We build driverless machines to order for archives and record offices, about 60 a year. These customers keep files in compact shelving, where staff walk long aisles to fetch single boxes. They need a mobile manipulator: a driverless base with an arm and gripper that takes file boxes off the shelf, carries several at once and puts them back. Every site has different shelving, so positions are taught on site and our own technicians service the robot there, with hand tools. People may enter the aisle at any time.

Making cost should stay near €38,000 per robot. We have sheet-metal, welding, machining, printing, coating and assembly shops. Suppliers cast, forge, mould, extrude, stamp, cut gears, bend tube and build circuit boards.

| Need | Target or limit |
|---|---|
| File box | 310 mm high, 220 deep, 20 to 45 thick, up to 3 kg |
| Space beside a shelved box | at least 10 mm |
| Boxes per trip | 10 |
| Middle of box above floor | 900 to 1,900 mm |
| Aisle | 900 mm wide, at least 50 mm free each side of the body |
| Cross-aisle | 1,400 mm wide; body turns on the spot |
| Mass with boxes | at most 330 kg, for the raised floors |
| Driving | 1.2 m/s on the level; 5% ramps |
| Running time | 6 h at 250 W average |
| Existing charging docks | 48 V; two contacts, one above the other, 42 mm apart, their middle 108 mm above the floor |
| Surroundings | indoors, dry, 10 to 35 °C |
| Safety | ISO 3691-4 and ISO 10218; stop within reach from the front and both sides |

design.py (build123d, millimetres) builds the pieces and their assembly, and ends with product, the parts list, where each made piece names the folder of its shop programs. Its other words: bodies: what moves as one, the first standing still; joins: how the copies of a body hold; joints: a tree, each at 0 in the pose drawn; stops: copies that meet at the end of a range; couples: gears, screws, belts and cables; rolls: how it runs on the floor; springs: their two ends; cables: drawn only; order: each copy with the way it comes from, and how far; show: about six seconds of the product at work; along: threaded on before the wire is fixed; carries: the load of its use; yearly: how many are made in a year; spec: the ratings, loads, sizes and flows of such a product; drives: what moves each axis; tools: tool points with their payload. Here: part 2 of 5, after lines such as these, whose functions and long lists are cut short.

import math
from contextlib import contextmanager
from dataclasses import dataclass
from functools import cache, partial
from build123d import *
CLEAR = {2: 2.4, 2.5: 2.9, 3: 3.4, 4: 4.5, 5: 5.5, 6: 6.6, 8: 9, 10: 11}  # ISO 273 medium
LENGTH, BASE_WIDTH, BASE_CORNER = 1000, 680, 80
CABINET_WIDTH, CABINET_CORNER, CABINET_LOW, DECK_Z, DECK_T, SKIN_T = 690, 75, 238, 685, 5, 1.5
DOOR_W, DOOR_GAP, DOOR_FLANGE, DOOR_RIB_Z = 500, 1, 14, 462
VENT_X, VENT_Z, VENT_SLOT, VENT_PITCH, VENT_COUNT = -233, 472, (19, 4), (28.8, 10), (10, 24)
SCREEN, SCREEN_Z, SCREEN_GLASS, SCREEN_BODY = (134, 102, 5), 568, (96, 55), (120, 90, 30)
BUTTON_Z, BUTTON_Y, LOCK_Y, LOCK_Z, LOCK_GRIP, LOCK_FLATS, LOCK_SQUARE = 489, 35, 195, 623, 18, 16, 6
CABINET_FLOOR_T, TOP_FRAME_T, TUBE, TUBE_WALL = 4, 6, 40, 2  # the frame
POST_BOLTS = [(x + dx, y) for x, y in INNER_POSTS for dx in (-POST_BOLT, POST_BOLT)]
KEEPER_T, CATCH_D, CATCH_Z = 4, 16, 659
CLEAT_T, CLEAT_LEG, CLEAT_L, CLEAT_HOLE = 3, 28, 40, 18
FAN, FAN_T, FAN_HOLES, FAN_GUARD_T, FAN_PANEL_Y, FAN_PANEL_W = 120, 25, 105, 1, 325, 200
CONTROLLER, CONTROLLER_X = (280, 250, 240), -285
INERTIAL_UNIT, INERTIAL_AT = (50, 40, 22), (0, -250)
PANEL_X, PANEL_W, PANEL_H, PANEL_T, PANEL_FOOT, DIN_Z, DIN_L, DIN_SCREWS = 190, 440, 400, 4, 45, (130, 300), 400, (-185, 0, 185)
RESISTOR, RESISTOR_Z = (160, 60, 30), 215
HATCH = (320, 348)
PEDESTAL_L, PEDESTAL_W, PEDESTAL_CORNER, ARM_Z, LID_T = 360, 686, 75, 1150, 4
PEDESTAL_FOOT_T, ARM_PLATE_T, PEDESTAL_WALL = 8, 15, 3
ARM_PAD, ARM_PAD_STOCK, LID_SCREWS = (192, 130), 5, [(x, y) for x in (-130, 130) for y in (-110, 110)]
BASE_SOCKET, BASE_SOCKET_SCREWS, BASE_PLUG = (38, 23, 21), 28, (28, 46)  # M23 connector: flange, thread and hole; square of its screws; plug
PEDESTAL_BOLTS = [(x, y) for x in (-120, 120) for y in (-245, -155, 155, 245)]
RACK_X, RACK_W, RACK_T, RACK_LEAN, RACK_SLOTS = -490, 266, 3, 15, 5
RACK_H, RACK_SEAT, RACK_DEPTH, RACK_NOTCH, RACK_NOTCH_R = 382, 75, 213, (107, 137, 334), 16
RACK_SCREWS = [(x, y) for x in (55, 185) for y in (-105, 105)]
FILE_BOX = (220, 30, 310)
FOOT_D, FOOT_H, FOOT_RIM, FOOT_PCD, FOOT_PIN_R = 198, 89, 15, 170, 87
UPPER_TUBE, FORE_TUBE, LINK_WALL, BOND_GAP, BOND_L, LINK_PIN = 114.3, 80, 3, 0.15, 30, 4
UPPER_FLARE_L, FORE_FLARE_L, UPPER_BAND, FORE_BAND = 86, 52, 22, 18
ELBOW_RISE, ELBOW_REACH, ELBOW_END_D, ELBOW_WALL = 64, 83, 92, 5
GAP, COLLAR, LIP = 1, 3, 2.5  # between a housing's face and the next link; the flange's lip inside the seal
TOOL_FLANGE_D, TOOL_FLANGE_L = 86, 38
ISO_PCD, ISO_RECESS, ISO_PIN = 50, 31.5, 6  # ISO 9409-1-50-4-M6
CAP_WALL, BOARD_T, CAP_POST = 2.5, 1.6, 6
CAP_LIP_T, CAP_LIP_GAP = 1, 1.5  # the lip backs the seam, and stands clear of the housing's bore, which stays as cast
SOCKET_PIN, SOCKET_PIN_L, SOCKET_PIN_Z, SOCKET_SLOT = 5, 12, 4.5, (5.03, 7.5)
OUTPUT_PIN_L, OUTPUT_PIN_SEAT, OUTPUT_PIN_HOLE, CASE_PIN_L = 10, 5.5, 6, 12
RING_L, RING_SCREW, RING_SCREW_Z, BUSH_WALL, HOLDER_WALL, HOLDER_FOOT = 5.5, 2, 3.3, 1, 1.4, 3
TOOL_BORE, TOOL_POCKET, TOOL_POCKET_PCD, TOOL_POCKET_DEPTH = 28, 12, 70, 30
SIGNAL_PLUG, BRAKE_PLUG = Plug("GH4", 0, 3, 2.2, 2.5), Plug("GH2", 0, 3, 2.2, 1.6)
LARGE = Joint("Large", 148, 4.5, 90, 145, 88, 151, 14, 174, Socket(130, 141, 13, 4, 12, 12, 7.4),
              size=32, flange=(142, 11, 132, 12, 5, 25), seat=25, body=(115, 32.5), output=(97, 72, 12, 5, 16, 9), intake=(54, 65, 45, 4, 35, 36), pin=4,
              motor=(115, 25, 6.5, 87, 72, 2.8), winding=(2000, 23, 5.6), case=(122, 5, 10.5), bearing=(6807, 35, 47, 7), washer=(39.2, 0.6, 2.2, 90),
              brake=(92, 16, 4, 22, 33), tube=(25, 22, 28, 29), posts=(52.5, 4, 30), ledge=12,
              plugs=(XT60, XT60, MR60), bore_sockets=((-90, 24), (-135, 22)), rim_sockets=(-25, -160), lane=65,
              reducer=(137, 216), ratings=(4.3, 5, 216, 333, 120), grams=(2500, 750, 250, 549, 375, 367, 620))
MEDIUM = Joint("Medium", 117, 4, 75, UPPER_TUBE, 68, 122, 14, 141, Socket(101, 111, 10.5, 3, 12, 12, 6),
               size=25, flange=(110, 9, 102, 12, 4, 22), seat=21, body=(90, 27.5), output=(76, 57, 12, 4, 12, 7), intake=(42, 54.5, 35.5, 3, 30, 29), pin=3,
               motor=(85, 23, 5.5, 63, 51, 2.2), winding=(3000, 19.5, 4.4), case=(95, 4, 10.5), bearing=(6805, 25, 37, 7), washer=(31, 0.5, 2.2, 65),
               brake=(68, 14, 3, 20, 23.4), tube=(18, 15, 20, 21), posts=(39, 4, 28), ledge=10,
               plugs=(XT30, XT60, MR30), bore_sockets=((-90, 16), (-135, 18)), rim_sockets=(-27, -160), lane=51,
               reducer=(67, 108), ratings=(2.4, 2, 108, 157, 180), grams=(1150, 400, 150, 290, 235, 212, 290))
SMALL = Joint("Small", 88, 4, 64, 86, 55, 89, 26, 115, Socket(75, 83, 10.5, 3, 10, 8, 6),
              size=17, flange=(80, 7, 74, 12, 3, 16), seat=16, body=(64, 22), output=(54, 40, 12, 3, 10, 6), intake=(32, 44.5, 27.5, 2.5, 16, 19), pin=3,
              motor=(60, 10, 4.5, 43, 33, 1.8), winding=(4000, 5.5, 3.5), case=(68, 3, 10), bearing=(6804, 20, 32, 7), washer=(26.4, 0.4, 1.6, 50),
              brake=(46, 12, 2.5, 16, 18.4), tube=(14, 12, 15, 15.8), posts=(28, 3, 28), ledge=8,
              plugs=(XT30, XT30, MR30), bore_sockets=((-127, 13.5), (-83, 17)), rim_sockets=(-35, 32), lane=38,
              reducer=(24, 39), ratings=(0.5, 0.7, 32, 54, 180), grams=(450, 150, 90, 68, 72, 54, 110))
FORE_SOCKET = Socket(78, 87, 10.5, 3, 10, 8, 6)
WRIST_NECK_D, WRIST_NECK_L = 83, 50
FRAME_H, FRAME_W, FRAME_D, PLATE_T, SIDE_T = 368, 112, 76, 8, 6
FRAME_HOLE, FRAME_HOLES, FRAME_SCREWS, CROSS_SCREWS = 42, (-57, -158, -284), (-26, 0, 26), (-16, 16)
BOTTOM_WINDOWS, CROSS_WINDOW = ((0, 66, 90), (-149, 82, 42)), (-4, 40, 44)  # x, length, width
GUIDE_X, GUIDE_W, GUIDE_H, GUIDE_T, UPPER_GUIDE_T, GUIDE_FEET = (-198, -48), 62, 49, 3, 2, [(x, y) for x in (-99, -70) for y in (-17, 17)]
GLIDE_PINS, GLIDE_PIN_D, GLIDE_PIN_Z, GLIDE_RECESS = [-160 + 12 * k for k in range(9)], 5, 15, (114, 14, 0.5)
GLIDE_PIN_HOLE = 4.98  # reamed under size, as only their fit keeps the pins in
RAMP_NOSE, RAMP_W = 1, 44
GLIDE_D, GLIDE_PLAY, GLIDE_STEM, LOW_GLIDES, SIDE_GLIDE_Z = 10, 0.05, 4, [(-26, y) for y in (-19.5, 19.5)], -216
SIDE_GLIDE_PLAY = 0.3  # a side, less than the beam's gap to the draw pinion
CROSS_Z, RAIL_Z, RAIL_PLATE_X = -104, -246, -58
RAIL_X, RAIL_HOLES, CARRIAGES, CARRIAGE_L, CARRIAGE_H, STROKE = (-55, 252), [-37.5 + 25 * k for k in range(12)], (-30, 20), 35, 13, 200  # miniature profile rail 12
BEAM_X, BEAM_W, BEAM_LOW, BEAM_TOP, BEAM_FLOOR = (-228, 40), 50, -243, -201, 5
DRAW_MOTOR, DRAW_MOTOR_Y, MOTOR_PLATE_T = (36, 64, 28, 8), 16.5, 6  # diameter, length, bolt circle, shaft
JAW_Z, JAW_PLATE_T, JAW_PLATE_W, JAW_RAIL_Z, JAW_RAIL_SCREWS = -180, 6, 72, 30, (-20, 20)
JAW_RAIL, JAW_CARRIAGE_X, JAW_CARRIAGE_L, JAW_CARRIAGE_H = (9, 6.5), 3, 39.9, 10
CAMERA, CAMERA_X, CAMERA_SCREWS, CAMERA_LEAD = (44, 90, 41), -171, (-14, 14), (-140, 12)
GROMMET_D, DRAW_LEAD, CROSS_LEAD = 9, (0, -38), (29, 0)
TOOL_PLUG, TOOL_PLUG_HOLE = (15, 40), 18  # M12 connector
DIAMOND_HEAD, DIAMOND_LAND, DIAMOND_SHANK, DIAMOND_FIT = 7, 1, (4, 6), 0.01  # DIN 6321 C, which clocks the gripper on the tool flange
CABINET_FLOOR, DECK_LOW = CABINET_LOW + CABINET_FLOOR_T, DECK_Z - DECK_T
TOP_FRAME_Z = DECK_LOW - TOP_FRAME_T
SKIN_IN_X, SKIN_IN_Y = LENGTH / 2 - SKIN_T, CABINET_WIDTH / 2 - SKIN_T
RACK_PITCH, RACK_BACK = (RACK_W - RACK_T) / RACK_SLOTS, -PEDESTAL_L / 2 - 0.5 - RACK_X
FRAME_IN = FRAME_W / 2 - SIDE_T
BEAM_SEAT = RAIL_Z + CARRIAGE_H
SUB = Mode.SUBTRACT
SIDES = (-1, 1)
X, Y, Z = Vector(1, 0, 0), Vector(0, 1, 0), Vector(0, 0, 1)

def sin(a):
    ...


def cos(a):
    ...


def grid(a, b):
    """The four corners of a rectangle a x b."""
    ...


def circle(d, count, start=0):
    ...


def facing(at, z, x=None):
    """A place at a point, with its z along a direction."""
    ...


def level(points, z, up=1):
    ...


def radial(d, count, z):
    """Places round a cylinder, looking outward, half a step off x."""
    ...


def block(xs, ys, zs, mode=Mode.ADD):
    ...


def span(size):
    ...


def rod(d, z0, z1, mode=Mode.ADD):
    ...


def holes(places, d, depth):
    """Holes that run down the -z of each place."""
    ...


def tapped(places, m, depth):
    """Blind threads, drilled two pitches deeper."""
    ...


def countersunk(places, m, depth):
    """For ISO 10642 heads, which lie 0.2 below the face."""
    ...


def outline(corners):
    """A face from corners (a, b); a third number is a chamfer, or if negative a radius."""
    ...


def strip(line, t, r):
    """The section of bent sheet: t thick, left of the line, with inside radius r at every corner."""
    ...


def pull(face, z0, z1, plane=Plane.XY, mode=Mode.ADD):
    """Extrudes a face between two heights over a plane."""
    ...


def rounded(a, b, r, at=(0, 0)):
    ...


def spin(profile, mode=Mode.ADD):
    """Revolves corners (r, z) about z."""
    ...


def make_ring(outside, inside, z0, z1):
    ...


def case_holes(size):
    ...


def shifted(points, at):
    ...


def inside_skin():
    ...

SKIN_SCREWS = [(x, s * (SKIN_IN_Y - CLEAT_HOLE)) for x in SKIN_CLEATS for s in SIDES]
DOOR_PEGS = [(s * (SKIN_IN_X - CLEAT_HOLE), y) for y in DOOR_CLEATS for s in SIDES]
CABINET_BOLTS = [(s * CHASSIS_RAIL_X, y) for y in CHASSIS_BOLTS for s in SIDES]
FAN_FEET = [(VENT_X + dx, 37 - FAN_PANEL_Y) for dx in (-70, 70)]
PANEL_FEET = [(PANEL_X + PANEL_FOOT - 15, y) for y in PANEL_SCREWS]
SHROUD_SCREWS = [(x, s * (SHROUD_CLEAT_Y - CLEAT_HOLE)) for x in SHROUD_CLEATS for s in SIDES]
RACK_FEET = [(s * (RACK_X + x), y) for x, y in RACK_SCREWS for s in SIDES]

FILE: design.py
def make_cabinet_floor():
    """Cables rise through its hatch, and the wheel drivers and the power unit lift out through it"""
    t = CABINET_FLOOR_T
    with BuildPart() as floor:
        pull(inside_skin(), 0, t)
        pull(rounded(*HATCH, 20), 0, t, mode=SUB)
        holes(level(CABINET_BOLTS + POST_BOLTS, t), CLEAR[8], t)
        holes(level(PANEL_FEET + FAN_FEET + [(-x, -y) for x, y in FAN_FEET] + [(CONTROLLER_X + y, x) for x, y in case_holes(CONTROLLER)], t), 4, t)
        holes(level(SKIN_SCREWS + shifted(case_holes(INERTIAL_UNIT), INERTIAL_AT) + DOOR_PEGS, t), 4, t)
    return floor.part


def make_post(length, wall):
    with BuildPart() as post:
        pull(rounded(TUBE, TUBE, 2 * wall), 0, length)
        pull(rounded(TUBE - 2 * wall, TUBE - 2 * wall, wall), 0, length, mode=SUB)
    return post.part


def make_top_frame():
    t = TOP_FRAME_T
    with BuildPart() as frame:
        pull(inside_skin(), 0, t)
        pull(rounded(180, 580, 20), 0, t, mode=SUB)
        for side in SIDES:
            pull(rounded(260, 174, 20, (side * 285, 0)), 0, t, mode=SUB)
            for y in SIDES:
                pull(rounded(260, 178, 20, (side * 285, y * 213)), 0, t, mode=SUB)
        holes(level(SKIN_SCREWS, t), 4, t)
        holes(level(PEDESTAL_BOLTS, t), 6, t)
        holes(level(SHROUD_SCREWS + RACK_FEET, t), 5, t)
    return frame.part


def make_lock_keeper():
    with BuildPart() as keeper:
        block(span(2 * LOCK_Y + 40), (LOCK_Z + 20, TOP_FRAME_Z), (0, KEEPER_T))
        holes(level([(0, CATCH_Z)], KEEPER_T), CLEAR[4], KEEPER_T)
    return keeper.part


CATCH_L = LOCK_GRIP - KEEPER_T - SKIN_T


def make_door_catch():
    """A pot magnet, which keeps an unlocked door upright until a hand takes it"""
    with BuildPart() as catch:
        spin([(0, 0), (CATCH_D / 2, 0, 0.5), (CATCH_D / 2, CATCH_L, 0.3), (0, CATCH_L)])
        holes(level([(0, 0)], 0, -1), 4, 7)
    return catch.part


def make_cleat():
    """Spot-welded inside a skin, which stands on x = 0"""
    with BuildPart() as cleat:
        pull(strip([(0, CLEAT_LEG), (0, 0), (CLEAT_LEG, 0)], CLEAT_T, CLEAT_T), *span(CLEAT_L), Plane.XZ)
        holes(level([(CLEAT_HOLE, 0)], CLEAT_T), CLEAR[5], CLEAT_T)
    return cleat.part


def make_cabinet_skin():
    """The near side with its two corners. The far one is the same, turned round"""
    x, y, seam = LENGTH / 2, CABINET_WIDTH / 2, DOOR_W / 2 + DOOR_GAP
    with BuildPart() as skin:
        pull(strip([(-x, -seam), (-x, -y), (x, -y), (x, -seam)], SKIN_T, CABINET_CORNER - SKIN_T), CABINET_LOW, DECK_LOW)
        with BuildSketch(Plane.XZ.offset(y)):
            with Locations((VENT_X, VENT_Z)), GridLocations(*VENT_PITCH, *VENT_COUNT):
                SlotOverall(*VENT_SLOT)
        extrude(amount=-SKIN_T, mode=SUB)
    return skin.part


def on_door(y, z, depth=0):
    return facing((depth - LENGTH / 2, y, z), (-1, 0, 0), (0, -1, 0))


def make_door(controls):
    """Stands on two pegs; with its two cam locks open it is pulled off its magnet at the top and lifted off. The rear one has only the brake release button"""
    x, y = -LENGTH / 2, DOOR_W / 2
    with BuildPart() as door:
        pull(strip([(x + DOOR_FLANGE, y), (x, y), (x, -y), (x + DOOR_FLANGE, -y)], SKIN_T, SKIN_T), CABINET_LOW, DECK_LOW - DOOR_GAP)
        for side in SIDES:
            for zs in ((CABINET_LOW, CABINET_FLOOR + 3), (TOP_FRAME_Z - 9, DECK_LOW)):  # the flanges pass between floor and top frame
                block((x, 0), (side * (y - 2 * SKIN_T - 1), side * y), zs, SUB)
        for side in SIDES:  # 19 mm cam lock, with flats against turning
            pull(Pos(side * LOCK_Y, LOCK_Z) * (Face(Wire.make_circle(19.2 / 2)) & rounded(LOCK_FLATS + 0.2, 22, 0)).faces()[0], x, x + SKIN_T, Plane.YZ, SUB)
        if controls:
            pull(rounded(SCREEN_BODY[0] + 1, SCREEN_BODY[1] + 1, 1, (0, SCREEN_Z)), x, x + SKIN_T, Plane.YZ, SUB)
            holes([on_door(0, BUTTON_Z)], 22.3, SKIN_T)  # IEC 60947-5-1
            holes([on_door(s * BUTTON_Y, BUTTON_Z) for s in SIDES], 12.2, SKIN_T)
        else:
            holes([on_door(0, LOCK_Z)], 16.3, SKIN_T)
    return door.part


def make_door_rib():
    """Takes a blow on the stop button"""
    with BuildPart() as rib:
        pull(strip([(-SKIN_IN_X + 25, DOOR_RIB_Z), (-SKIN_IN_X, DOOR_RIB_Z), (-SKIN_IN_X, DOOR_RIB_Z - 20)], SKIN_T, SKIN_T), *span(DOOR_W - 12), Plane.XZ)
    return rib.part


def make_lock():
    with BuildPart() as lock:
        spin([(0, 14), (9, 14, 1), (10, 6), (17, 4, 1), (17, 0), (9.5, 0), (9.5, -LOCK_GRIP), (0, -LOCK_GRIP)])
        block(span(2), span(9), (8, 14), SUB)
        for side in SIDES:
            block((side * LOCK_FLATS / 2, side * 10), span(20), (-LOCK_GRIP, 0), SUB)
        block(span(LOCK_SQUARE), span(LOCK_SQUARE), (-LOCK_GRIP - 1.8, -LOCK_GRIP))
        holes(level([(0, 0)], -LOCK_GRIP - 1.8, -1), 4, 10)
    return lock.part


def make_lock_cam():
    """Its flank lies behind the keeper"""
    tip = TOP_FRAME_Z - LOCK_Z - 1
    with BuildPart() as cam:
        pull(rounded(16, tip + 8, 7, (0, tip / 2 - 4)), -LOCK_GRIP - 2, -LOCK_GRIP)
        block(span(LOCK_SQUARE + 0.1), span(LOCK_SQUARE + 0.1), (-LOCK_GRIP - 2, -LOCK_GRIP), SUB)
    return cam.part


SCREEN_SCREWS = [(-30, 0), (30, 0)]


def make_screen():
    with BuildPart() as screen:
        pull(rounded(*SCREEN[:2], 3), 0, SCREEN[2])
        pull(rounded(*SCREEN_BODY[:2], 2), -SCREEN_BODY[2], 0)
        block(span(SCREEN_GLASS[0]), span(SCREEN_GLASS[1]), (SCREEN[2] - 1.5, SCREEN[2]), SUB)
        holes(level(SCREEN_SCREWS, -SCREEN_BODY[2], -1), 4, 8)
    return screen.part


def make_screen_glass():
    with BuildPart() as glass:
        block(span(SCREEN_GLASS[0]), span(SCREEN_GLASS[1]), (SCREEN[2] - 1.5, SCREEN[2] - 0.3))
    return glass.part


def make_screen_clamp():
    x, z = SCREEN_BODY[0] / 2 + 6, -SCREEN_BODY[2] - SKIN_T
    with BuildPart() as clamp:
        pull(strip([(-x, -SKIN_T), (-x, z), (x, z), (x, -SKIN_T)], SKIN_T, SKIN_T), *span(30), Plane.XZ)
        holes(level(SCREEN_SCREWS, z, -1), CLEAR[4], SKIN_T)
    return clamp.part


def on_fan_panel(x, z, depth=0):
    return facing((VENT_X + x, depth - FAN_PANEL_Y, VENT_Z + z), (0, 1, 0), (1, 0, 0))


def make_fan_panel():
    y = -FAN_PANEL_Y
    with BuildPart() as panel:
        pull(strip([(y, VENT_Z + 100), (y, CABINET_FLOOR), (y + 48, CABINET_FLOOR)], PANEL_T, PANEL_T), VENT_X - FAN_PANEL_W / 2, VENT_X + FAN_PANEL_W / 2, Plane.YZ)
        holes([on_fan_panel(0, 0, PANEL_T)], FAN - 5, PANEL_T)
        holes([on_fan_panel(x, z, PANEL_T) for x, z in grid(FAN_HOLES, FAN_HOLES)], 4, PANEL_T)
        holes(level(FAN_FEET, CABINET_FLOOR + PANEL_T), CLEAR[4], PANEL_T)
    return panel.part


def make_fan():
    with BuildPart() as fan:
        pull(rounded(FAN, FAN, 6), 0, FAN_T)
        rod(FAN - 4.4, 0, FAN_T, SUB)
        rod(42, 0, FAN_T - 2)
        with PolarLocations(0, 4, 45):
            block((15, FAN / 2), span(3.4), (0, 3))
        with Locations((0, 0, 13)), PolarLocations(37, 7):
            Box(36, 26, 1.2, rotation=(35, 0, 0))
        holes(level(grid(FAN_HOLES, FAN_HOLES), FAN_T), 4.3, FAN_T)
    return fan.part


def make_fan_guard():
    with BuildPart() as guard:
        for d in range(22, FAN, 16):
            add(make_ring(d, d - 4, 0, FAN_GUARD_T))
        with PolarLocations(0, 4, 45):
            block((10, FAN_HOLES * cos(45)), span(3), (0, FAN_GUARD_T))
        with Locations(*grid(FAN_HOLES, FAN_HOLES)):
            rod(8.5, 0, FAN_GUARD_T)
            rod(CLEAR[4], 0, FAN_GUARD_T, SUB)
    return guard.part


def make_filter_mat():
    with BuildPart() as mat:
        pull(rounded(FAN_PANEL_W - 10, 190, 5), 0, 10)
        holes(level(grid(FAN_HOLES, FAN_HOLES), 10), 8, 10)
    return mat.part


def on_panel(y, z, depth=0):
    return facing((PANEL_X + PANEL_T + depth, y, CABINET_FLOOR + z), (1, 0, 0), (0, 1, 0))


def make_electrical_plate():
    with BuildPart() as plate:
        pull(strip([(PANEL_X, CABINET_FLOOR + PANEL_H), (PANEL_X, CABINET_FLOOR), (PANEL_X + PANEL_FOOT, CABINET_FLOOR)], PANEL_T, PANEL_T), *span(PANEL_W), Plane.XZ)
        holes([on_panel(y, z) for y in DIN_SCREWS for z in DIN_Z] + [on_panel(y, RESISTOR_Z + z) for y, z in case_holes(RESISTOR)], 4, PANEL_T)
        pull(rounded(240, 40, 15, (0, CABINET_FLOOR + 45)), PANEL_X, PANEL_X + PANEL_T, Plane.YZ, SUB)  # cable way
        holes(level(PANEL_FEET, CABINET_FLOOR + PANEL_T), CLEAR[4], PANEL_T)
    return plate.part


def make_din_rail():
    """EN 60715, 35 x 7.5."""
    with BuildPart() as rail:
        pull(outline([(-17.5, 6.5), (-13.5, 6.5), (-13.5, 0), (13.5, 0), (13.5, 6.5), (17.5, 6.5), (17.5, 7.5), (12.5, 7.5), (12.5, 1), (-12.5, 1), (-12.5, 7.5), (-17.5, 7.5)]), *span(DIN_L), Plane.YZ)
        holes(level([(x, 0) for x in DIN_SCREWS], 1), CLEAR[4], 1)
    return rail.part


def make_din_module(wide, high, deep):
    with BuildPart() as module:
        pull(outline([(-high / 2, 4), (high / 2, 4), (high / 2, 0.7 * deep), (high / 2 - 14, 0.7 * deep), (high / 2 - 14, deep), (14 - high / 2, deep), (14 - high / 2, 0.7 * deep), (-high / 2, 0.7 * deep)]), *span(wide), Plane.YZ)
        block(span(wide), span(35), (6.5, 7.5), SUB)
        block(span(wide), span(32), (4, 6.5), SUB)
    return module.part


def make_deck():
    with BuildPart() as deck:
        pull(rounded(LENGTH, CABINET_WIDTH, CABINET_CORNER), 0, DECK_T)
        pull(rounded(160, 300, 30), 0, DECK_T, mode=SUB)
        holes(level(PEDESTAL_BOLTS, DECK_T), CLEAR[6], DECK_T)
        holes(level(SHROUD_SCREWS + RACK_FEET, DECK_T), CLEAR[5], DECK_T)
    return deck.part


# ---------------------------------------------------------------- pedestal and racks
FOOT_BOLTS, FOOT_PINS = circle(FOOT_PCD, 4, 45), circle(2 * FOOT_PIN_R, 2)


def make_pedestal_foot():
    with BuildPart() as foot:
        pull(rounded(60, 530, 10), 0, PEDESTAL_FOOT_T)
        holes(level([(0, y) for x, y in PEDESTAL_BOLTS if x > 0], PEDESTAL_FOOT_T), CLEAR[6], PEDESTAL_FOOT_T)
    return foot.part


def make_arm_plate():
    t = ARM_PLATE_T
    with BuildPart() as plate:
        pull(rounded(296, 456, 12), 0, t)
        rod(BASE_SOCKET[2], 0, t, SUB)
        holes(level(grid(BASE_SOCKET_SCREWS, BASE_SOCKET_SCREWS) + LID_SCREWS, t), 4, t)
        for side in SIDES:
            pull(rounded(160, 90, 25, (0, side * 150)), 0, t, mode=SUB)
        holes(level(FOOT_BOLTS, t), 8, t)
        holes(level(FOOT_PINS, t), 6, t)
    return plate.part


def make_arm_pad(thick=LID_T):
    """The foot's bare seat. It is welded on the arm plate round its bore, and faced after welding"""
    with BuildPart() as pad:
        add(make_ring(*ARM_PAD, 0, thick))
        holes(level(FOOT_BOLTS, thick), CLEAR[8], thick)
        holes(level(FOOT_PINS, thick), CLEAR[6], thick)
    return pad.part


def make_base_socket():
    flange, barrel, hole = BASE_SOCKET
    with BuildPart() as socket:
        pull(rounded(flange, flange, 4), 0, 3)
        rod(barrel, 3, 20)
        rod(hole - 1, -ARM_PLATE_T - 10, 0)
        holes(level(grid(BASE_SOCKET_SCREWS, BASE_SOCKET_SCREWS), 3), CLEAR[4], 3)
    return socket.part


def make_round_plug(d, length, m, nut):
    """Its coupling nut, with a thread m, opens at z = 0."""
    with BuildPart() as plug:
        spin([(m / 2, 0), (d / 2, 0, 0.5), (d / 2, nut + 4, 0.5), (d / 2 - 1, nut + 4), (d / 2 - 1, length, 1.5), (0, length), (0, nut), (m / 2, nut)])
    return plug.part


def make_shroud():
    """Rolled in one piece, with a welded seam on the far side."""
    x, y = PEDESTAL_L / 2, PEDESTAL_W / 2
    with BuildPart() as shroud:
        pull(strip([(-0.15, y), (-x, y), (-x, -y), (x, -y), (x, y), (0.15, y)], SKIN_T, PEDESTAL_CORNER - SKIN_T), DECK_Z, ARM_Z - LID_T)
    return shroud.part


def make_lid():
    """It clears the foot, and carries none of the arm."""
    with BuildPart() as lid:
        pull(rounded(PEDESTAL_L + 2, PEDESTAL_W + 2, PEDESTAL_CORNER + 1), 0, LID_T)
        rod(FOOT_D + 1, 0, LID_T, SUB)
        countersunk(level(LID_SCREWS, LID_T), 4, LID_T)
    return lid.part


def leaning(deep, high, r=0):
    """A point of a rack's side: so deep behind its sloping front and so high up it."""
    return (deep * cos(RACK_LEAN) + high * sin(RACK_LEAN), high * cos(RACK_LEAN) - deep * sin(RACK_LEAN), -r)


def rack_front():
    deep, low, high = RACK_NOTCH
    return [leaning(0, RACK_H, 3), leaning(0, high, 3), leaning(deep, high, RACK_NOTCH_R), leaning(deep, low, RACK_NOTCH_R), leaning(0, low, 3)]


def make_rack_side():
    top = leaning((RACK_BACK - RACK_H * sin(RACK_LEAN)) / cos(RACK_LEAN), RACK_H)
    with BuildPart() as side:
        pull(outline([(0, 0), (RACK_BACK, 0), top, *rack_front()]), *span(RACK_T))
    return side.part


def make_rack_divider():
    with BuildPart() as divider:
        pull(outline([leaning(0, RACK_SEAT), leaning(RACK_DEPTH, RACK_SEAT, 5), leaning(RACK_DEPTH, RACK_H), *rack_front()]), *span(RACK_T))
    return divider.part


def make_rack_tray():
    """Front, seat and back rest of the five slots."""
    line = [leaning(RACK_DEPTH, RACK_H), leaning(RACK_DEPTH, RACK_SEAT), leaning(0, RACK_SEAT), leaning(0, 1)]
    seat = Plane(leaning(0, RACK_SEAT)[:1] + (0,) + leaning(0, RACK_SEAT)[1:2], x_dir=(cos(RACK_LEAN), 0, -sin(RACK_LEAN)), z_dir=(sin(RACK_LEAN), 0, cos(RACK_LEAN)))
    with BuildPart() as tray:
        pull(strip([p[:2] for p in line], RACK_T, RACK_T), *span(RACK_W - 2 * RACK_T), Plane.XZ)
        holes([seat.location * Pos((x - seat.origin.X) / cos(RACK_LEAN), y) for x, y in RACK_SCREWS], 16, RACK_T)  # for a driver with a 350 mm blade
    return tray.part


def make_rack_floor():
    with BuildPart() as floor:
        block((20, RACK_BACK - 60), span(RACK_W - 2 * RACK_T), (0, RACK_T))
        pull(rounded(170, 160, 15, ((RACK_BACK - 40) / 2, 0)), 0, RACK_T, mode=SUB)
        holes(level(RACK_SCREWS, RACK_T), CLEAR[5], RACK_T)
    return floor.part


def make_file_box():
    with BuildPart() as box:
        block((-FILE_BOX[0], 0), span(FILE_BOX[1]), (0, FILE_BOX[2]))
        fillet(box.edges().filter_by(Axis.Y).group_by(Axis.X)[-1], 4)
    return box.part


# ---------------------------------------------------------------- arm: castings, caps and links
def socket_screws(socket):
    """The radial screws of a socket whose mouth lies on z = 0 and looks up."""
    return radial(socket.seat, socket.count, -socket.screw_z)


def socket_pins(socket, z=0):
    """On the rim of a spigot whose shoulder lies at z."""
    return [Rot(0, 0, angle) * facing((socket.bore / 2, 0, z - SOCKET_PIN_Z), X, Z) for angle in socket.pin_angles]


def cut_slots(socket, mouth):
    with Locations(*(mouth * Rot(0, 0, angle) for angle in socket.pin_angles)):
        block((socket.bore / 2 - 1, socket.seat / 2 + 1), span(SOCKET_SLOT[0]), (-SOCKET_SLOT[1], 0), SUB)


def cut_socket(socket, mouth, outside):
    with Locations(mouth):
        add(make_ring(outside + 8, socket.seat, -socket.width, 0), mode=SUB)
        rod(socket.bore, -socket.width - 1, 0, SUB)
        Cone(socket.bore / 2, socket.bore / 2 + 0.5, 0.5, align=(Align.CENTER, Align.CENTER, Align.MAX), mode=SUB)
    cut_slots(socket, mouth)
    countersunk([mouth * p for p in socket_screws(socket)], socket.screw, (socket.seat - socket.bore) / 2 + 0.5)


def spigot_holes(socket, z, blind):
    """For the screws and the pins of a spigot whose shoulder lies at z."""
    places = radial(socket.bore, socket.count, z - socket.screw_z)
    if blind:
        tapped(places, socket.screw, socket.screw_l - (socket.seat - socket.bore) / 2 + 2)
    else:
        holes(places, socket.screw, 10)
    holes(socket_pins(socket, z), SOCKET_PIN, socket.pin_seat + 1.5)


def link_pins(d, z):
    return radial(d, 2, z)


def rim_plane(j, lift=0):
    return Plane((0, 0, j.cut + lift), x_dir=(cos(j.slant), 0, sin(j.slant)), z_dir=(-sin(j.slant), 0, cos(j.slant)))


def neck_place(j, x):
    return facing((x, 0, j.neck_z), (1, 0, 0), (0, 0, 1))


def neck_sizes(j, tube):
    """The neck's diameter and length, and the diameter of its spigot if a link's tube is bonded on it."""
    d, length = (WRIST_NECK_D, WRIST_NECK_L) if tube == FORE_TUBE else (j.neck_d, j.neck_l)
    return d, length, tube and tube - 2 * (LINK_WALL + BOND_GAP)


CAST_STOCK = 2


def housing_outside(j, tube, stock=0):
    """Barrel and neck, with so much stock on the faces that are machined."""
    d, length, spigot = neck_sizes(j, tube)
    with BuildPart() as body:
        rod(j.d, -stock, j.top + 30)
        with Locations(neck_place(j, 0)):
            rod(d, 0, length + stock)
        fillet([e for e in body.edges() if e.geom_type == GeomType.BSPLINE], 2.5)
        split(bisect_by=rim_plane(j, stock), keep=Keep.BOTTOM)
        if tube:
            with Locations(neck_place(j, length)):
                rod(d if stock else spigot, 0, BOND_L + stock)
    return body.part


def housing_core(j, tube, prints=0):
    """The room as it is cast; prints: how far the core runs on beyond the three openings."""
    d, length, spigot = neck_sizes(j, tube)
    floor, ring = j.ledge_z + j.ledge, length - (5 if tube else j.socket.width + 5)
    mouth, seat, barrel = j.mouth / 2 - CAST_STOCK, j.case[0] / 2 - CAST_STOCK, j.d / 2 - j.wall
    throat, end = spigot / 2 - 4 if tube else j.socket.bore / 2 - CAST_STOCK, length + (BOND_L if tube else 0) + prints
    with BuildPart() as neck:
        spin([(0, 0), (d / 2 - j.wall, 0), (d / 2 - j.wall, ring - 4, -3), (throat, ring), (throat, end), (0, end)])
    with BuildPart() as core:
        with Locations(neck_place(j, 0)):
            add(neck.part)
        block((-j.d, length if tube else 2 * j.d + prints), span(j.d), (0, floor), SUB)
        spin([(0, -prints), (mouth, -prints), (mouth, j.ledge_z - CAST_STOCK, -2), (seat, j.ledge_z - CAST_STOCK), (seat, floor), (barrel, floor, -2), (barrel, j.top + prints), (0, j.top + prints)])
    return core.part


def make_housing(j, tube=None):
    d, length, spigot = neck_sizes(j, tube)
    with BuildPart() as housing:
        add(housing_outside(j, tube))
        add(housing_core(j, tube), mode=SUB)
        spin([(0, 0), (j.mouth / 2 + 0.5, 0), (j.mouth / 2, 0.5), (j.mouth / 2, j.ledge_z), (j.case[0] / 2 + 0.5, j.ledge_z), (j.case[0] / 2, j.ledge_z + 0.5),
              (j.case[0] / 2, j.ledge_z + j.ledge), (0, j.ledge_z + j.ledge)], SUB)
        holes(level(flange_circle(j), j.ledge_z, -1), j.flange[4], j.ledge + 2)
        holes(level(case_pin(j), j.ledge_z, -1), j.pin + 0.1, CASE_PIN_L / 2)
        if tube:
            holes([neck_place(j, length) * p for p in link_pins(spigot, BOND_L / 2)], LINK_PIN, 4.5)
        else:
            cut_socket(j.socket, neck_place(j, length), d)
    return housing.part


def post_circle(j):
    return circle(2 * j.posts[0], j.posts[1], 45 if j.posts[1] == 4 else 60)


def cap_seat(j):
    return j.board_z + BOARD_T + CAP_POST


def make_cap(j, top=None, tilt=0):
    crown = Plane((0, 0, top or j.top), z_dir=(-sin(tilt), 0, cos(tilt)))

    def dome(inset):
        with BuildPart() as solid:
            rod(j.d - 2 * inset, j.neck_z - 10, j.top + 30)
            split(bisect_by=crown.offset(-inset), keep=Keep.BOTTOM)
            fillet(solid.faces().sort_by(Axis.Z)[-1].edges(), max(7 - inset, 1))
        return solid.part

    lip = j.d - 2 * (j.wall + CAP_LIP_GAP)
    with BuildPart() as rim:
        add(make_ring(lip, lip - 2 * CAP_LIP_T, j.neck_z - 10, j.top + 30))
        split(bisect_by=rim_plane(j, -3), keep=Keep.TOP)
        split(bisect_by=rim_plane(j, 2), keep=Keep.BOTTOM)
    with BuildPart() as room:
        add(dome(CAP_WALL))
        split(bisect_by=rim_plane(j, 2), keep=Keep.TOP)
    with BuildPart() as throat:
        add(dome(CAP_WALL))
        rod(lip - 2 * CAP_LIP_T, 0, j.top + 30, Mode.INTERSECT)
    with BuildPart() as cap:
        add(dome(0))
        split(bisect_by=rim_plane(j), keep=Keep.TOP)
        add(rim.part)
        add(room.part, mode=SUB)
        add(throat.part, mode=SUB)
        for x, y in post_circle(j):
            with Locations((x, y)):
                rod(10, cap_seat(j), crown.origin.Z + x * math.tan(math.radians(tilt)) - 1)
                rod(6.5, cap_seat(j) + 2, j.top + 30, SUB)
                rod(CLEAR[3], cap_seat(j), j.top, SUB)
    return cap.part


ELBOW_ENDS = (facing((0, 0, 0), (0, 0, -1), (1, 0, 0)), facing((ELBOW_REACH, 0, ELBOW_RISE), (1, 0, 0), (0, 0, 1)))


ELBOW_PRINT = 24


def elbow_bend(walls, run):
    """A quarter bend that runs on straight so far past both sockets. walls: how far inside the skin it lies, at the first socket, in the bend and at the second."""
    z0, x1, rings = 2, ELBOW_REACH - FORE_SOCKET.width - 2, []
    for a in range(0, 91, 15):
        wall = walls[1] + (walls[0] - walls[1]) * max(0, 1 - a / 45) + (walls[2] - walls[1]) * max(0, a / 45 - 1)
        plane = Plane((x1 * (1 - cos(a)), 0, z0 + (ELBOW_RISE - z0) * sin(a)), x_dir=(cos(a), 0, -sin(a)), z_dir=(sin(a), 0, cos(a)))
        rings.append(Wire.make_circle((MEDIUM.d + (ELBOW_END_D - MEDIUM.d) * sin(a) ** 2) / 2 - wall, plane))
    with BuildPart() as bend:
        add(Solid.make_loft(rings))
        ends = bend.faces().filter_by(GeomType.PLANE).sort_by(Axis.X)
        extrude(ends[0], amount=z0 + run, dir=(0, 0, -1))
        extrude(ends[1], amount=ELBOW_REACH - x1 + run, dir=(1, 0, 0))
    return bend.part


def elbow_core():
    return elbow_bend(((MEDIUM.d - MEDIUM.socket.bore) / 2 + 2 * CAST_STOCK, ELBOW_WALL, (ELBOW_END_D - FORE_SOCKET.bore) / 2 + CAST_STOCK), ELBOW_PRINT)


def elbow_outside(stock=0):
    return elbow_bend((0, 0, 0), stock)


def make_elbow():
    with BuildPart() as elbow:
        add(elbow_outside())
        add(elbow_core(), mode=SUB)
        cut_socket(MEDIUM.socket, ELBOW_ENDS[0], MEDIUM.d)
        cut_socket(FORE_SOCKET, ELBOW_ENDS[1], ELBOW_END_D)
    return elbow.part


FOOT_PROFILE = [(76, 0, 1), (FOOT_D / 2, 0, 0.5), (FOOT_D / 2, FOOT_RIM, -2), (LARGE.d / 2 + 4, 38, -45), (LARGE.d / 2 - 1, FOOT_H - LARGE.socket.width), (LARGE.socket.seat / 2, FOOT_H - LARGE.socket.width),
                (LARGE.socket.seat / 2, FOOT_H), (LARGE.socket.bore / 2, FOOT_H, 0.5), (LARGE.socket.bore / 2, 62), (76, 8)]
FOOT_SPOT = 15


def make_arm_foot():
    with BuildPart() as foot:
        spin(FOOT_PROFILE)
        holes(level(FOOT_BOLTS, FOOT_H), FOOT_SPOT, FOOT_H - FOOT_RIM + 1)
        holes(level(FOOT_BOLTS, FOOT_RIM), CLEAR[8], FOOT_RIM)
        holes(level(FOOT_PINS, 0, -1), 6.1, 10)
        cut_slots(LARGE.socket, Pos(0, 0, FOOT_H))
        countersunk([Pos(0, 0, FOOT_H) * p for p in socket_screws(LARGE.socket)], LARGE.socket.screw, 6.5)
    return foot.part


def flare_profile(socket, outside, tube, length, band):
    """From a neck's mouth (z = 0) out to a link's tube."""
    spigot, fit, w, seat = tube / 2 - LINK_WALL - BOND_GAP, socket.bore / 2 - 0.03, socket.width, band - socket.width
    return [(fit - 7, -w, 0.5), (fit, -w, 0.5), (fit, 0), (socket.seat / 2, 0), (socket.seat / 2, seat), (outside / 2, seat), (outside / 2, seat + 0.145 * length, -0.4 * length), (tube / 2, 0.72 * length, -1.2 * length),
            (tube / 2, length), (spigot, length), (spigot, length + BOND_L, 0.8), (spigot - 4, length + BOND_L), (spigot - 4, 0.66 * length), (fit - 7, 0.25 * length)]


UPPER_FLARE = (LARGE.socket, LARGE.neck_d, UPPER_TUBE, UPPER_FLARE_L, UPPER_BAND)
FORE_FLARE = (FORE_SOCKET, ELBOW_END_D, FORE_TUBE, FORE_FLARE_L, FORE_BAND)


def make_flare(socket, outside, tube, length, band):
    with BuildPart() as flare:
        spin(flare_profile(socket, outside, tube, length, band))
        spigot_holes(socket, 0, False)
        holes(link_pins(tube - 2 * LINK_WALL, length + BOND_L / 2), LINK_PIN, 5)
    return flare.part


def make_link_tube(d, length):
    with BuildPart() as tube:
        add(make_ring(d, d - 2 * LINK_WALL, 0, length))
        holes(link_pins(d, BOND_L / 2) + link_pins(d, length - BOND_L / 2), LINK_PIN, LINK_WALL + 1)
    return tube.part


# ---------------------------------------------------------------- inside a joint
def flange_circle(j):
    return circle(j.flange[2], j.flange[3], 180 / j.flange[3])


def output_circle(j):
    return circle(j.output[1], j.output[2])


def intake_circle(j):
    return circle(j.intake[2], 6)


def brake_circle(j):
    return circle(j.brake[0] - 2.4 * j.brake[2], 3, 15 if j.posts[1] == 4 else 0)


def case_pin(j):
    return circle(j.flange[2], 1, 180)


def output_pin(j):
    return circle(j.output[1], 1, 180 / j.output[2])


def winding_room(j):
    """Radius of the case's bore round the end winding."""
    return j.motor[0] / 2 - j.motor[5] + 0.8


def lead_hole_d(j):
    return math.ceil(2 * j.winding[2] + 0.8) / 2


def lead_hole(j):
    """Where the motor's leads leave its case."""
    return circle(2 * min(j.plug_r, winding_room(j) - lead_hole_d(j) / 2 - 0.3), 1, j.spoke)[0]


def board_sockets(j):
    """For each socket on top of the board: its plug, the angle and radius of its mouth, and whether that looks outward (1) or to the bore (-1)."""
    return {"bore power": (j.plugs[0], *j.bore_sockets[0], -1), "bore signal": (SIGNAL_PLUG, *j.bore_sockets[1], -1),
            "neck power": (j.plugs[1], 0, j.lane - j.plugs[1].room, 1), "neck signal": (SIGNAL_PLUG, j.rim_sockets[0], j.lane - SIGNAL_PLUG.room, 1),
            "brake": (BRAKE_PLUG, j.rim_sockets[1], j.board_d / 2 + 3 - BRAKE_PLUG.room, 1)}


def make_reducer_housing(j):
    """Circular spline, flexspline and the outer ring of the crossed roller bearing."""
    with BuildPart() as case:
        spin([(j.output[0] / 2 + 0.45, LIP + 0.5), (j.body[0] / 2, LIP + 0.5, 0.8), (j.body[0] / 2, j.seat - j.flange[1]), (j.flange[0] / 2, j.seat - j.flange[1], 0.3), (j.flange[0] / 2, j.seat), (j.body[0] / 2 - 0.01, j.seat),
              (j.body[0] / 2 - 0.01, j.seat + j.body[1], 0.8), (j.intake[5] / 2 + 3.45, j.seat + j.body[1]), (j.intake[5] / 2 + 3.45, j.seat - 2), (j.output[0] / 2 + 0.45, j.seat - 2)])
        holes(level(flange_circle(j), j.seat), CLEAR[j.flange[4]], j.flange[1])
        holes(level(case_pin(j), j.seat), j.pin + 0.1, j.flange[1])
    return case.part

def make_reducer_output(j):
    with BuildPart() as disc:
        spin([(j.intake[5] / 2 + 3.45, 0), (j.output[0] / 2, 0, 0.5), (j.output[0] / 2, j.seat - 2.3), (j.intake[5] / 2 + 3.45, j.seat - 2.3)])
        holes(level(output_circle(j), 0, -1), j.output[3], 2 * j.output[3])
        holes(level(output_pin(j), 0, -1), j.pin + 0.1, OUTPUT_PIN_HOLE)
    return disc.part


def make_wave_generator(j):
    bore, step = j.intake[5] / 2, j.seat + j.body[1] + 0.4
    with BuildPart() as shaft:
        spin([(bore, 1), (bore + 3, 1), (bore + 3, step), (j.intake[0] / 2, step), (j.intake[0] / 2, j.intake[1], 0.4), (bore, j.intake[1])])
        holes(level(intake_circle(j), j.intake[1]), j.intake[3], j.intake[1] - step)
    return shaft.part


def rotor_washer(j):
    """How far the rotor screws' heads lie behind the wave generator."""
    return j.intake[4] - 1.5 * j.intake[3] + (1 if j is LARGE else 0)


def shaft_end(j):
    return j.ring_z[0] + RING_L


def flats_start(j):
    return j.hub[0] - 0.1


def shaft_profile(j):
    bore, seat, journal, z0, end = j.tube[3] / 2, j.motor[4] / 2 - 0.02, j.bearing[1] / 2 + 0.006, j.intake[1] - 3, shaft_end(j)
    head = j.intake[1] + rotor_washer(j)
    return [(bore, j.intake[1], 0.3), (j.intake[0] / 2 + 0.01, j.intake[1]), (j.intake[0] / 2 + 0.01, z0, 0.3), (seat + 2.5, z0, 0.3), (seat + 2.5, j.stack_z), (seat, j.stack_z), (seat, head, 0.5),
            (journal + 1.2, head), (journal + 1.2, j.wall_z), (journal, j.wall_z), (journal, end, 0.4), (bore, end, 0.3)]


def make_rotor_shaft(j):
    """Two flats drive the brake's hub over its whole length."""
    with BuildPart() as shaft:
        spin(shaft_profile(j))
        holes(level(intake_circle(j), j.intake[1], -1), CLEAR[j.intake[3]], rotor_washer(j))
        for side in SIDES:
            block((side * (j.brake[4] / 2 - 0.02), side * j.ring_d), span(j.ring_d), (flats_start(j), shaft_end(j)), SUB)
    return shaft.part


def case_profile(j):
    """The bearing's outer ring slides in its seat, against a wave washer."""
    r, stator, seat, floor = j.case[0] / 2 - 0.06, j.motor[0] / 2 + 0.03, j.bearing[2] / 2 + 0.01, j.wall_z + j.bearing[3] + j.washer[2]
    pilot = max(j.body[0] / 2, stator)
    step = [(pilot, j.seat + j.body[1] + 0.5), (stator, j.seat + j.body[1] + 0.5, 0.5)] if pilot > stator else []
    return [(pilot, j.seat, 0.5), (j.flange[0] / 2, j.seat, 0.3), (j.flange[0] / 2, j.ledge_z, 0.3), (r, j.ledge_z), (r, j.back, 0.8), (seat - 2, j.back, 0.3), (seat - 2, floor),
            (seat, floor), (seat, j.wall_z, 0.4), (winding_room(j), j.wall_z), (winding_room(j), j.stack_end), (stator, j.stack_end), *step[::-1]]


def make_motor_case(j):
    with BuildPart() as case:
        spin(case_profile(j))
        holes(level(flange_circle(j), j.seat, -1), CLEAR[j.flange[4]], j.case[1])
        holes(level(case_pin(j), j.seat, -1), j.pin, j.case[1])
        tapped(level(post_circle(j), j.back) + [holder_place(j) * p for p in level(holder_screws(j), 0)], 3, 7)
        holes(level(brake_circle(j), j.back), j.brake[2], j.case[2])
        holes(level([lead_hole(j)], j.back), lead_hole_d(j), j.case[2])
    return case.part


def make_bearing_ring(j, outer):
    _, bore, outside, wide = j.bearing
    play = 0.05 * outer
    race, back = (bore + 0.32 * (outside - bore)) / 2 + 5 * play, (outside if outer else bore) / 2
    ridge, low, high = (bore + 0.68 * (outside - bore)) / 2 + play, 0.3 * wide - play, 0.7 * wide + play
    with BuildPart() as ring:
        spin([(back, 0), (race, 0), (race, low), (ridge, low), (ridge, high), (race, high), (race, wide), (back, wide)])
    return ring.part


def make_wave_washer(j):
    """Three waves, drawn at its working height."""
    bore, sheet, high, _ = j.washer
    rims = [Edge.make_spline([(d / 2 * cos(a), d / 2 * sin(a), (high - sheet) / 2 * (1 + cos(3 * a))) for a in range(0, 360, 10)], periodic=True) for d in (bore, j.bearing[2] - 0.4)]
    with BuildPart() as washer:
        extrude(Face.make_surface_from_curves(*rims), amount=sheet, dir=(0, 0, 1))
    return washer.part


def holder_place(j):
    return Rot(0, 0, j.spoke) * Pos(j.plug_r, 0, j.back)


def holder_screws(j):
    return [(0, side * (j.plugs[2][1] / 2 + HOLDER_WALL + 3.6)) for side in SIDES]


def plug_ends(j):
    """Heights of the motor's plug over the case; its nose, which is in the board's socket, isn't drawn"""
    socket, length = j.plugs[2][4:]
    return (j.posts[2] - socket - length - 0.3, j.posts[2] - socket - 0.3)


def make_motor_plug(wide, thick, length):
    with BuildPart() as plug:
        pull(outline([(-thick / 2, -wide / 2, 0.3 * thick), (thick / 2, -wide / 2, 0.3 * thick), (thick / 2, wide / 2), (-thick / 2, wide / 2)]), 0, length)
    return plug.part


def make_plug_holder(j):
    """A bridge over the motor's leads. It holds their plug where the board's socket comes down on it, so the board plugs in as it is set on its posts."""
    (wide, thick), (ledge, top) = j.plugs[2][1:3], plug_ends(j)
    deep, foot = thick + 2 * HOLDER_WALL, holder_screws(j)[1][1] + 3.2
    with BuildPart() as holder:
        pull(rounded(deep, 2 * foot, deep / 2 - 0.5), 0, HOLDER_FOOT)
        pull(rounded(deep, wide + 2 * HOLDER_WALL, 1), 0, top)
        block(span(deep), span(wide - 3), (0, ledge), SUB)
        pull(outline([(x, y, 0.3 * thick * (y < 0)) for x, y in ((-thick / 2 - 0.15, -wide / 2 - 0.15), (thick / 2 + 0.15, -wide / 2 - 0.15), (thick / 2 + 0.15, wide / 2 + 0.15), (-thick / 2 - 0.15, wide / 2 + 0.15))]), ledge, top, mode=SUB)
        holes(level(holder_screws(j), HOLDER_FOOT), CLEAR[3], HOLDER_FOOT)
    return holder.part


def make_windings(j):
    outside, inside = j.motor[0] / 2 - j.motor[5], j.motor[3] / 2 + 0.3
    low, high, slot = j.stack_z - j.motor[2], j.stack_end + j.motor[2], j.motor[3] / 2 + 1.5
    with BuildPart() as windings:
        spin([(inside, low, -1.5), (outside, low, -1.5), (outside, j.stack_z), (slot, j.stack_z), (slot, j.stack_end), (outside, j.stack_end), (outside, high, -1.5), (inside, high, -1.5)])
    return windings.part


def make_brake(j):
    d, t = j.brake[:2]
    hub, disc = j.ring_d / 2 + 0.5, d / 2 - 2.4 * j.brake[2]
    with BuildPart() as brake:
        spin([(hub, j.back), (d / 2, j.back), (d / 2, j.back + t, 0.5), (hub, j.back + t), (hub, j.back + 5.1), (disc, j.back + 5.1), (disc, j.back + 1.9), (hub, j.back + 1.9)])
        holes(level(brake_circle(j), j.back + t), CLEAR[j.brake[2]], t)
    return brake.part


def make_brake_disc(j):
    """Its hub floats on the shaft's flats, between their ends and the encoder ring."""
    hub, disc, (low, high) = j.ring_d / 2, j.brake[0] / 2 - 2.4 * j.brake[2] - 0.5, j.hub
    with BuildPart() as rotor:
        spin([(0, low), (hub, low), (hub, j.back + 2), (disc, j.back + 2), (disc, j.back + 5), (hub, j.back + 5), (hub, high), (0, high)])
        pull((Face(Wire.make_circle(j.bearing[1] / 2 + 0.03)) & rounded(j.brake[4], j.ring_d, 0)).faces()[0], low, high, mode=SUB)
    return rotor.part


def ring_screw(r):
    return facing((r, 0, RING_SCREW_Z), X, Z)


def make_encoder_ring(outside, bore):
    """The magnetic track lies round the lower end of a steel hub."""
    with BuildPart() as ring:
        spin([(bore / 2, 0, 0.2), (outside / 2, 0), (outside / 2, RING_L), (bore / 2, RING_L)])
        holes([ring_screw(outside / 2)], RING_SCREW, (outside - bore) / 2 + 0.5)
    return ring.part


def reader_screws(j):
    return [(j.reader_x, y) for y in (-5, 5)]


def encoder_socket(j):
    return j.reader_x - 4, -13


def make_encoder_reader(j):
    """Hangs under the board and reads the rims of both rings."""
    with BuildPart() as reader:
        block((j.reader_x - 3.5, j.reader_x + 3.6), span(16), (j.ring_z[0], j.board_z))
        holes(level(reader_screws(j), j.board_z), 2, 5.5)
    return reader.part


def make_drive_board(j):
    with BuildPart() as board:
        rod(j.board_d, 0, BOARD_T)
        rod(j.board_bore, 0, BOARD_T, SUB)
        holes(level(post_circle(j), BOARD_T), 3.2, BOARD_T)
        holes(level(reader_screws(j), BOARD_T), 2.2, BOARD_T)
    return board.part


def make_tube_bush(j):
    """Stands still in the board, so the cable tube turns in it at the joint's speed only."""
    bore, outside = j.tube[0] / 2 + 0.015, j.tube[0] / 2 + BUSH_WALL
    with BuildPart() as bush:
        spin([(bore, -BUSH_WALL, 0.3), (outside + 1.5, -BUSH_WALL), (outside + 1.5, 0), (outside, 0), (outside, BOARD_T, 0.2), (bore, BOARD_T)])
    return bush.part


def output_profile(j):
    s, web, pilot = j.socket, j.output[5], j.output[0] / 2 + 0.01
    fit, end, recess = s.bore / 2 - 0.03, -GAP - COLLAR - s.width, j.output[1] / 2 + 1.5 * j.output[3]
    return [(j.tube[0] / 2, -web, 0.3), (recess, -web), (recess, end, 0.3), (fit, end, 0.5), (fit, -GAP - COLLAR), (j.neck_d / 2, -GAP - COLLAR, 0.3), (j.neck_d / 2, -GAP, 0.3), (j.lip_d / 2, -GAP), (j.lip_d / 2, LIP, 0.5),
            (pilot, LIP, 0.3), (pilot, 0), (j.tube[0] / 2, 0, 0.3)]


def make_output_flange(j):
    """Its dowel is pressed in on the bench and slips into the reducer, so no pressing force passes the crossed roller bearing."""
    with BuildPart() as flange:
        spin(output_profile(j))
        holes(level(output_circle(j), 0), CLEAR[j.output[3]], j.output[5])
        holes(level(output_pin(j), 0), j.pin, j.output[5])
        spigot_holes(j.socket, -GAP - COLLAR, True)
    return flange.part


def cable_tube_profile(j):
    """One end is pressed into the output flange up to a shoulder; the other carries the output's encoder ring against a shoulder, and runs in the board's bush."""
    (bore, body), pressed, journal = (d / 2 for d in j.tube[1:3]), j.tube[0] / 2 + 0.02, j.tube[0] / 2 - 0.015
    low, high = -j.output[5], j.board_z + BOARD_T
    return [(bore, low, 0.3), (pressed, low, 0.3), (pressed, 0), (body, 0), (body, j.ring_z[1]), (journal, j.ring_z[1]), (journal, high, 0.3), (bore, high, 0.3)]


def make_cable_tube(j):
    with BuildPart() as tube:
        spin(cable_tube_profile(j))
    return tube.part


TOOL_PROFILE = [(SMALL.tube[0] / 2, -SMALL.output[5], 0.3), (TOOL_BORE / 2, -SMALL.output[5]), (TOOL_BORE / 2, 6 - TOOL_FLANGE_L), (ISO_RECESS / 2, 6 - TOOL_FLANGE_L), (ISO_RECESS / 2, -TOOL_FLANGE_L, 0.3),
                (TOOL_FLANGE_D / 2, -TOOL_FLANGE_L, 1), (TOOL_FLANGE_D / 2, -GAP, 0.5), *output_profile(SMALL)[-5:]]
TOOL_SCREWS = output_circle(SMALL)[::2]  # every second one, between the tool's holes
ISO_BOLTS, ISO_PIN_AT = circle(ISO_PCD, 4, 45), circle(ISO_PCD, 1, 90)


def make_tool_flange():
    with BuildPart() as flange:
        spin(TOOL_PROFILE)
        holes(level(TOOL_SCREWS, -TOOL_FLANGE_L, -1), 6.2, TOOL_FLANGE_L - SMALL.output[5])
        holes(level(TOOL_SCREWS, 0), CLEAR[3], SMALL.output[5])
        holes(level(output_pin(SMALL), 0), SMALL.pin, OUTPUT_PIN_HOLE)
        holes(level(circle(TOOL_POCKET_PCD, 12), -TOOL_FLANGE_L, -1), TOOL_POCKET, TOOL_POCKET_DEPTH)  # to save weight
        tapped(level(ISO_BOLTS, -TOOL_FLANGE_L, -1), 6, 12)
        holes(level(ISO_PIN_AT, -TOOL_FLANGE_L, -1), ISO_PIN, 8)  # reamed H7
    return flange.part


# ---------------------------------------------------------------- gripper
EDGE_SCREWS = [(x, s * (FRAME_W - SIDE_T) / 2) for x in FRAME_SCREWS for s in SIDES]
CAMERA_FEET = [(CAMERA_X, y) for y in CAMERA_SCREWS]
MOTOR_PLATE_SCREWS = [(x, DRAW_MOTOR_Y + MOTOR_PLATE_T / 2) for x in (-14, 14)]
UNIT_SCREWS = [(0, -34), (0, 34)]


def end_plate_outline():
    x, y, w = FRAME_D / 2 + 4, FRAME_W / 2 + 2, GUIDE_W / 2
    half = [(GUIDE_X[0], w, -2), (-x - 2, w, -6), (-x - 2, y, -2), (x, y, -2)]
    return outline(half + [(a, -b, r) for a, b, r in half[::-1]])


def make_top_plate():
    with BuildPart() as plate:
        pull(end_plate_outline(), -PLATE_T, 0)
        rod(ISO_RECESS - 0.04, 0, 4)  # pilot for ISO 9409-1-50-4-M6
        rod(TOOL_PLUG_HOLE, -PLATE_T, 4, SUB)
        holes(level(ISO_BOLTS, 0), CLEAR[6], PLATE_T)
        holes(level(ISO_PIN_AT, 0), DIAMOND_SHANK[0], PLATE_T)
        holes(level(EDGE_SCREWS, 0), CLEAR[3], PLATE_T)
        holes(level(CAMERA_FEET, 0), CLEAR[4], PLATE_T)
        holes(level(GUIDE_FEET, 0), 4, PLATE_T)
        holes(level([CAMERA_LEAD], 0), GROMMET_D, PLATE_T)
    return plate.part


def make_bottom_plate():
    with BuildPart() as plate:
        pull(end_plate_outline(), 0, PLATE_T)
        holes(level(EDGE_SCREWS, PLATE_T), CLEAR[3], PLATE_T)
        holes(level(GUIDE_FEET, PLATE_T), 4, PLATE_T)
        for x, length, wide in BOTTOM_WINDOWS:
            pull(rounded(length, wide, 10, (x, 0)), 0, PLATE_T, mode=SUB)
    return plate.part


def make_side_plate():
    """Lies flat here: y is the gripper's z."""
    t, ends = SIDE_T, (PLATE_T - FRAME_H, -PLATE_T)
    with BuildPart() as plate:
        block(span(FRAME_D), ends, span(t))
        holes(level([(0, z) for z in FRAME_HOLES], t / 2), FRAME_HOLE, t)
        countersunk(level([(x, z) for x in CROSS_SCREWS for z in (CROSS_Z - PLATE_T / 2, SIDE_GLIDE_Z, RAIL_Z - PLATE_T / 2)], t / 2), 4, t)
        tapped([facing((x, y, 0), (0, up, 0)) for x in FRAME_SCREWS for y, up in zip(ends, SIDES)], 3, 10)
    return plate.part


def edge_threads():
    tapped([facing((x, s * FRAME_IN, -PLATE_T / 2), (0, s, 0)) for x in CROSS_SCREWS for s in SIDES], 4, 12)


def make_cross_plate():
    with BuildPart() as plate:
        block(span(FRAME_D), span(2 * FRAME_IN), (-PLATE_T, 0))
        edge_threads()
        holes(level(UNIT_SCREWS + [(x - 14, y) for x, y in UNIT_SCREWS], 0), 3, PLATE_T)
        holes(level([CROSS_LEAD], 0), GROMMET_D + 4, PLATE_T)
        pull(rounded(*CROSS_WINDOW[1:], 6.5, (CROSS_WINDOW[0], 0)), -PLATE_T, 0, mode=SUB)
    return plate.part


def make_rail_plate():
    with BuildPart() as plate:
        pull(outline([(RAIL_PLATE_X, -16, -3), (-FRAME_D / 2, -16, -4), (-FRAME_D / 2, -FRAME_IN), (FRAME_D / 2, -FRAME_IN), (FRAME_D / 2, FRAME_IN), (-FRAME_D / 2, FRAME_IN), (-FRAME_D / 2, 16, -4), (RAIL_PLATE_X, 16, -3)]), -PLATE_T, 0)
        pull(rounded(60, 9, 3.5, (0, BEAM_W / 2 + 4)), -PLATE_T, 0, mode=SUB)  # for the pinion
        holes(level([DRAW_LEAD], 0), GROMMET_D, PLATE_T)
        holes(level(LOW_GLIDES, 0), GLIDE_STEM, PLATE_T)
        edge_threads()
        countersunk(level([(x, 0) for x in RAIL_HOLES[:3]], -PLATE_T, -1), 4, PLATE_T)
        countersunk(level(MOTOR_PLATE_SCREWS, 0), 3, PLATE_T)
    return plate.part


LOW_GLIDE_H, SIDE_GLIDE_L = BEAM_LOW - RAIL_Z - GLIDE_PLAY, FRAME_IN - BEAM_W / 2 - SIDE_GLIDE_PLAY
LOW_GLIDE_PROFILE = [(0, -6), (GLIDE_STEM / 2 + 0.04, -6, 0.4), (GLIDE_STEM / 2 + 0.04, 0), (GLIDE_D / 2, 0), (GLIDE_D / 2, LOW_GLIDE_H, 0.5), (0, LOW_GLIDE_H)]
SIDE_GLIDE_PROFILE = [(0, 0), (GLIDE_D / 2, 0, 0.3), (GLIDE_D / 2, SIDE_GLIDE_L, 1), (0, SIDE_GLIDE_L)]


def make_low_glide():
    """Carries the beam beside the pinion when the carriages are out on the free end of the rail, so the rack keeps its backlash"""
    with BuildPart() as glide:
        spin(LOW_GLIDE_PROFILE)
    return glide.part


def make_side_glide():
    """Steadies the beam sideways"""
    with BuildPart() as glide:
        spin(SIDE_GLIDE_PROFILE)
        tapped(level([(0, 0)], 0, -1), 4, 12)
    return glide.part


def make_grommet(d, bore, length):
    """A slit bush for a panel whose top lies on z = 0."""
    r = d / 2
    with BuildPart() as grommet:
        spin([(bore / 2, 1), (1.1 * r + 0.5, 1, 0.4), (1.1 * r + 0.5, 0), (r + 0.1, 0), (r + 0.1, -length, 0.4), (bore / 2, -length)])
    return grommet.part


def make_guide(lower):
    """A channel that steadies the box; its back lies on z = 0."""
    w, t = GUIDE_W / 2, GUIDE_T if lower else UPPER_GUIDE_T
    with BuildPart() as guide:
        pull(strip([(-w, GUIDE_H), (-w, 0), (w, 0), (w, GUIDE_H)], t, t), *GUIDE_X, Plane.YZ)
        holes(level(GUIDE_FEET + ([] if lower else CAMERA_FEET), t), CLEAR[4], t)
        if lower:
            holes([facing((x, w, GLIDE_PIN_Z), (0, 1, 0)) for x in GLIDE_PINS], GLIDE_PIN_HOLE, GUIDE_W)
        else:
            holes(level([(CAMERA_LEAD[0], -CAMERA_LEAD[1])], t), GROMMET_D, t)
    return guide.part


def glide_recess():
    return Plane.XZ.offset(GUIDE_W / 2) * rounded(*GLIDE_RECESS[:2], 3.5, (GLIDE_PINS[len(GLIDE_PINS) // 2], GLIDE_PIN_Z))


def make_lower_guide():
    with BuildPart() as guide:
        add(make_guide(True))
        extrude(glide_recess(), amount=GLIDE_RECESS[2], dir=Y, mode=SUB)
    return guide.part


def make_guide_ramp():
    """Leads a box that hangs low up to the tops of the pins"""
    end, top = GLIDE_PINS[0] - GLIDE_PIN_D / 2 - 0.5, GLIDE_PIN_Z + GLIDE_PIN_D / 2
    with BuildPart() as ramp:
        pull(outline([(GUIDE_X[0], GUIDE_T), (end, GUIDE_T), (end, top, 0.5), (end - 4, top, -8), (GUIDE_X[0], GUIDE_T + RAMP_NOSE)]), *span(RAMP_W), Plane.XZ)
    return ramp.part


def make_profile_rail(ends, wide, high, threads, m, stops):
    """Tapped from below, with a stop pin at each end; it runs along x."""
    with BuildPart() as rail:
        block(ends, span(wide), (0, high))
        for side in SIDES:
            block(ends, (side * (wide / 2 - 0.8), side * wide), (high - 3, high - 1.5), SUB)
        holes(level([(x, 0) for x in threads], high), m, high)
        for x, way in zip(stops, SIDES):
            block((x, x + 2 * way), span(3), (high, high + 2))
    return rail.part


def make_carriage(length, wide, high, rail, threads, deep):
    with BuildPart() as carriage:
        block(span(length), span(wide), (0.22 * high, high))
        block(span(length), span(rail[0] + 0.1), (0, rail[1] + 0.05), SUB)
        for side in SIDES:
            block(span(length), (side * (rail[0] / 2 - 0.75), side * (rail[0] / 2 + 0.05)), (rail[1] - 2.95, rail[1] - 1.55))
        holes(level(threads, high), 3, deep)
    return carriage.part


DRAW_CARRIAGE_SCREWS, JAW_CARRIAGE_SCREWS = grid(15, 20), grid(16, 15)
CARRIER_SEATS, CARRIER_WEB = shifted(JAW_CARRIAGE_SCREWS, (JAW_CARRIAGE_X, JAW_RAIL_Z)), 5.5
BEAM_FRONT_SCREWS, BEAM_FRONT_Z, DRAW_RACK_Z = (-19, 19), BEAM_SEAT + 3, BEAM_LOW + 6
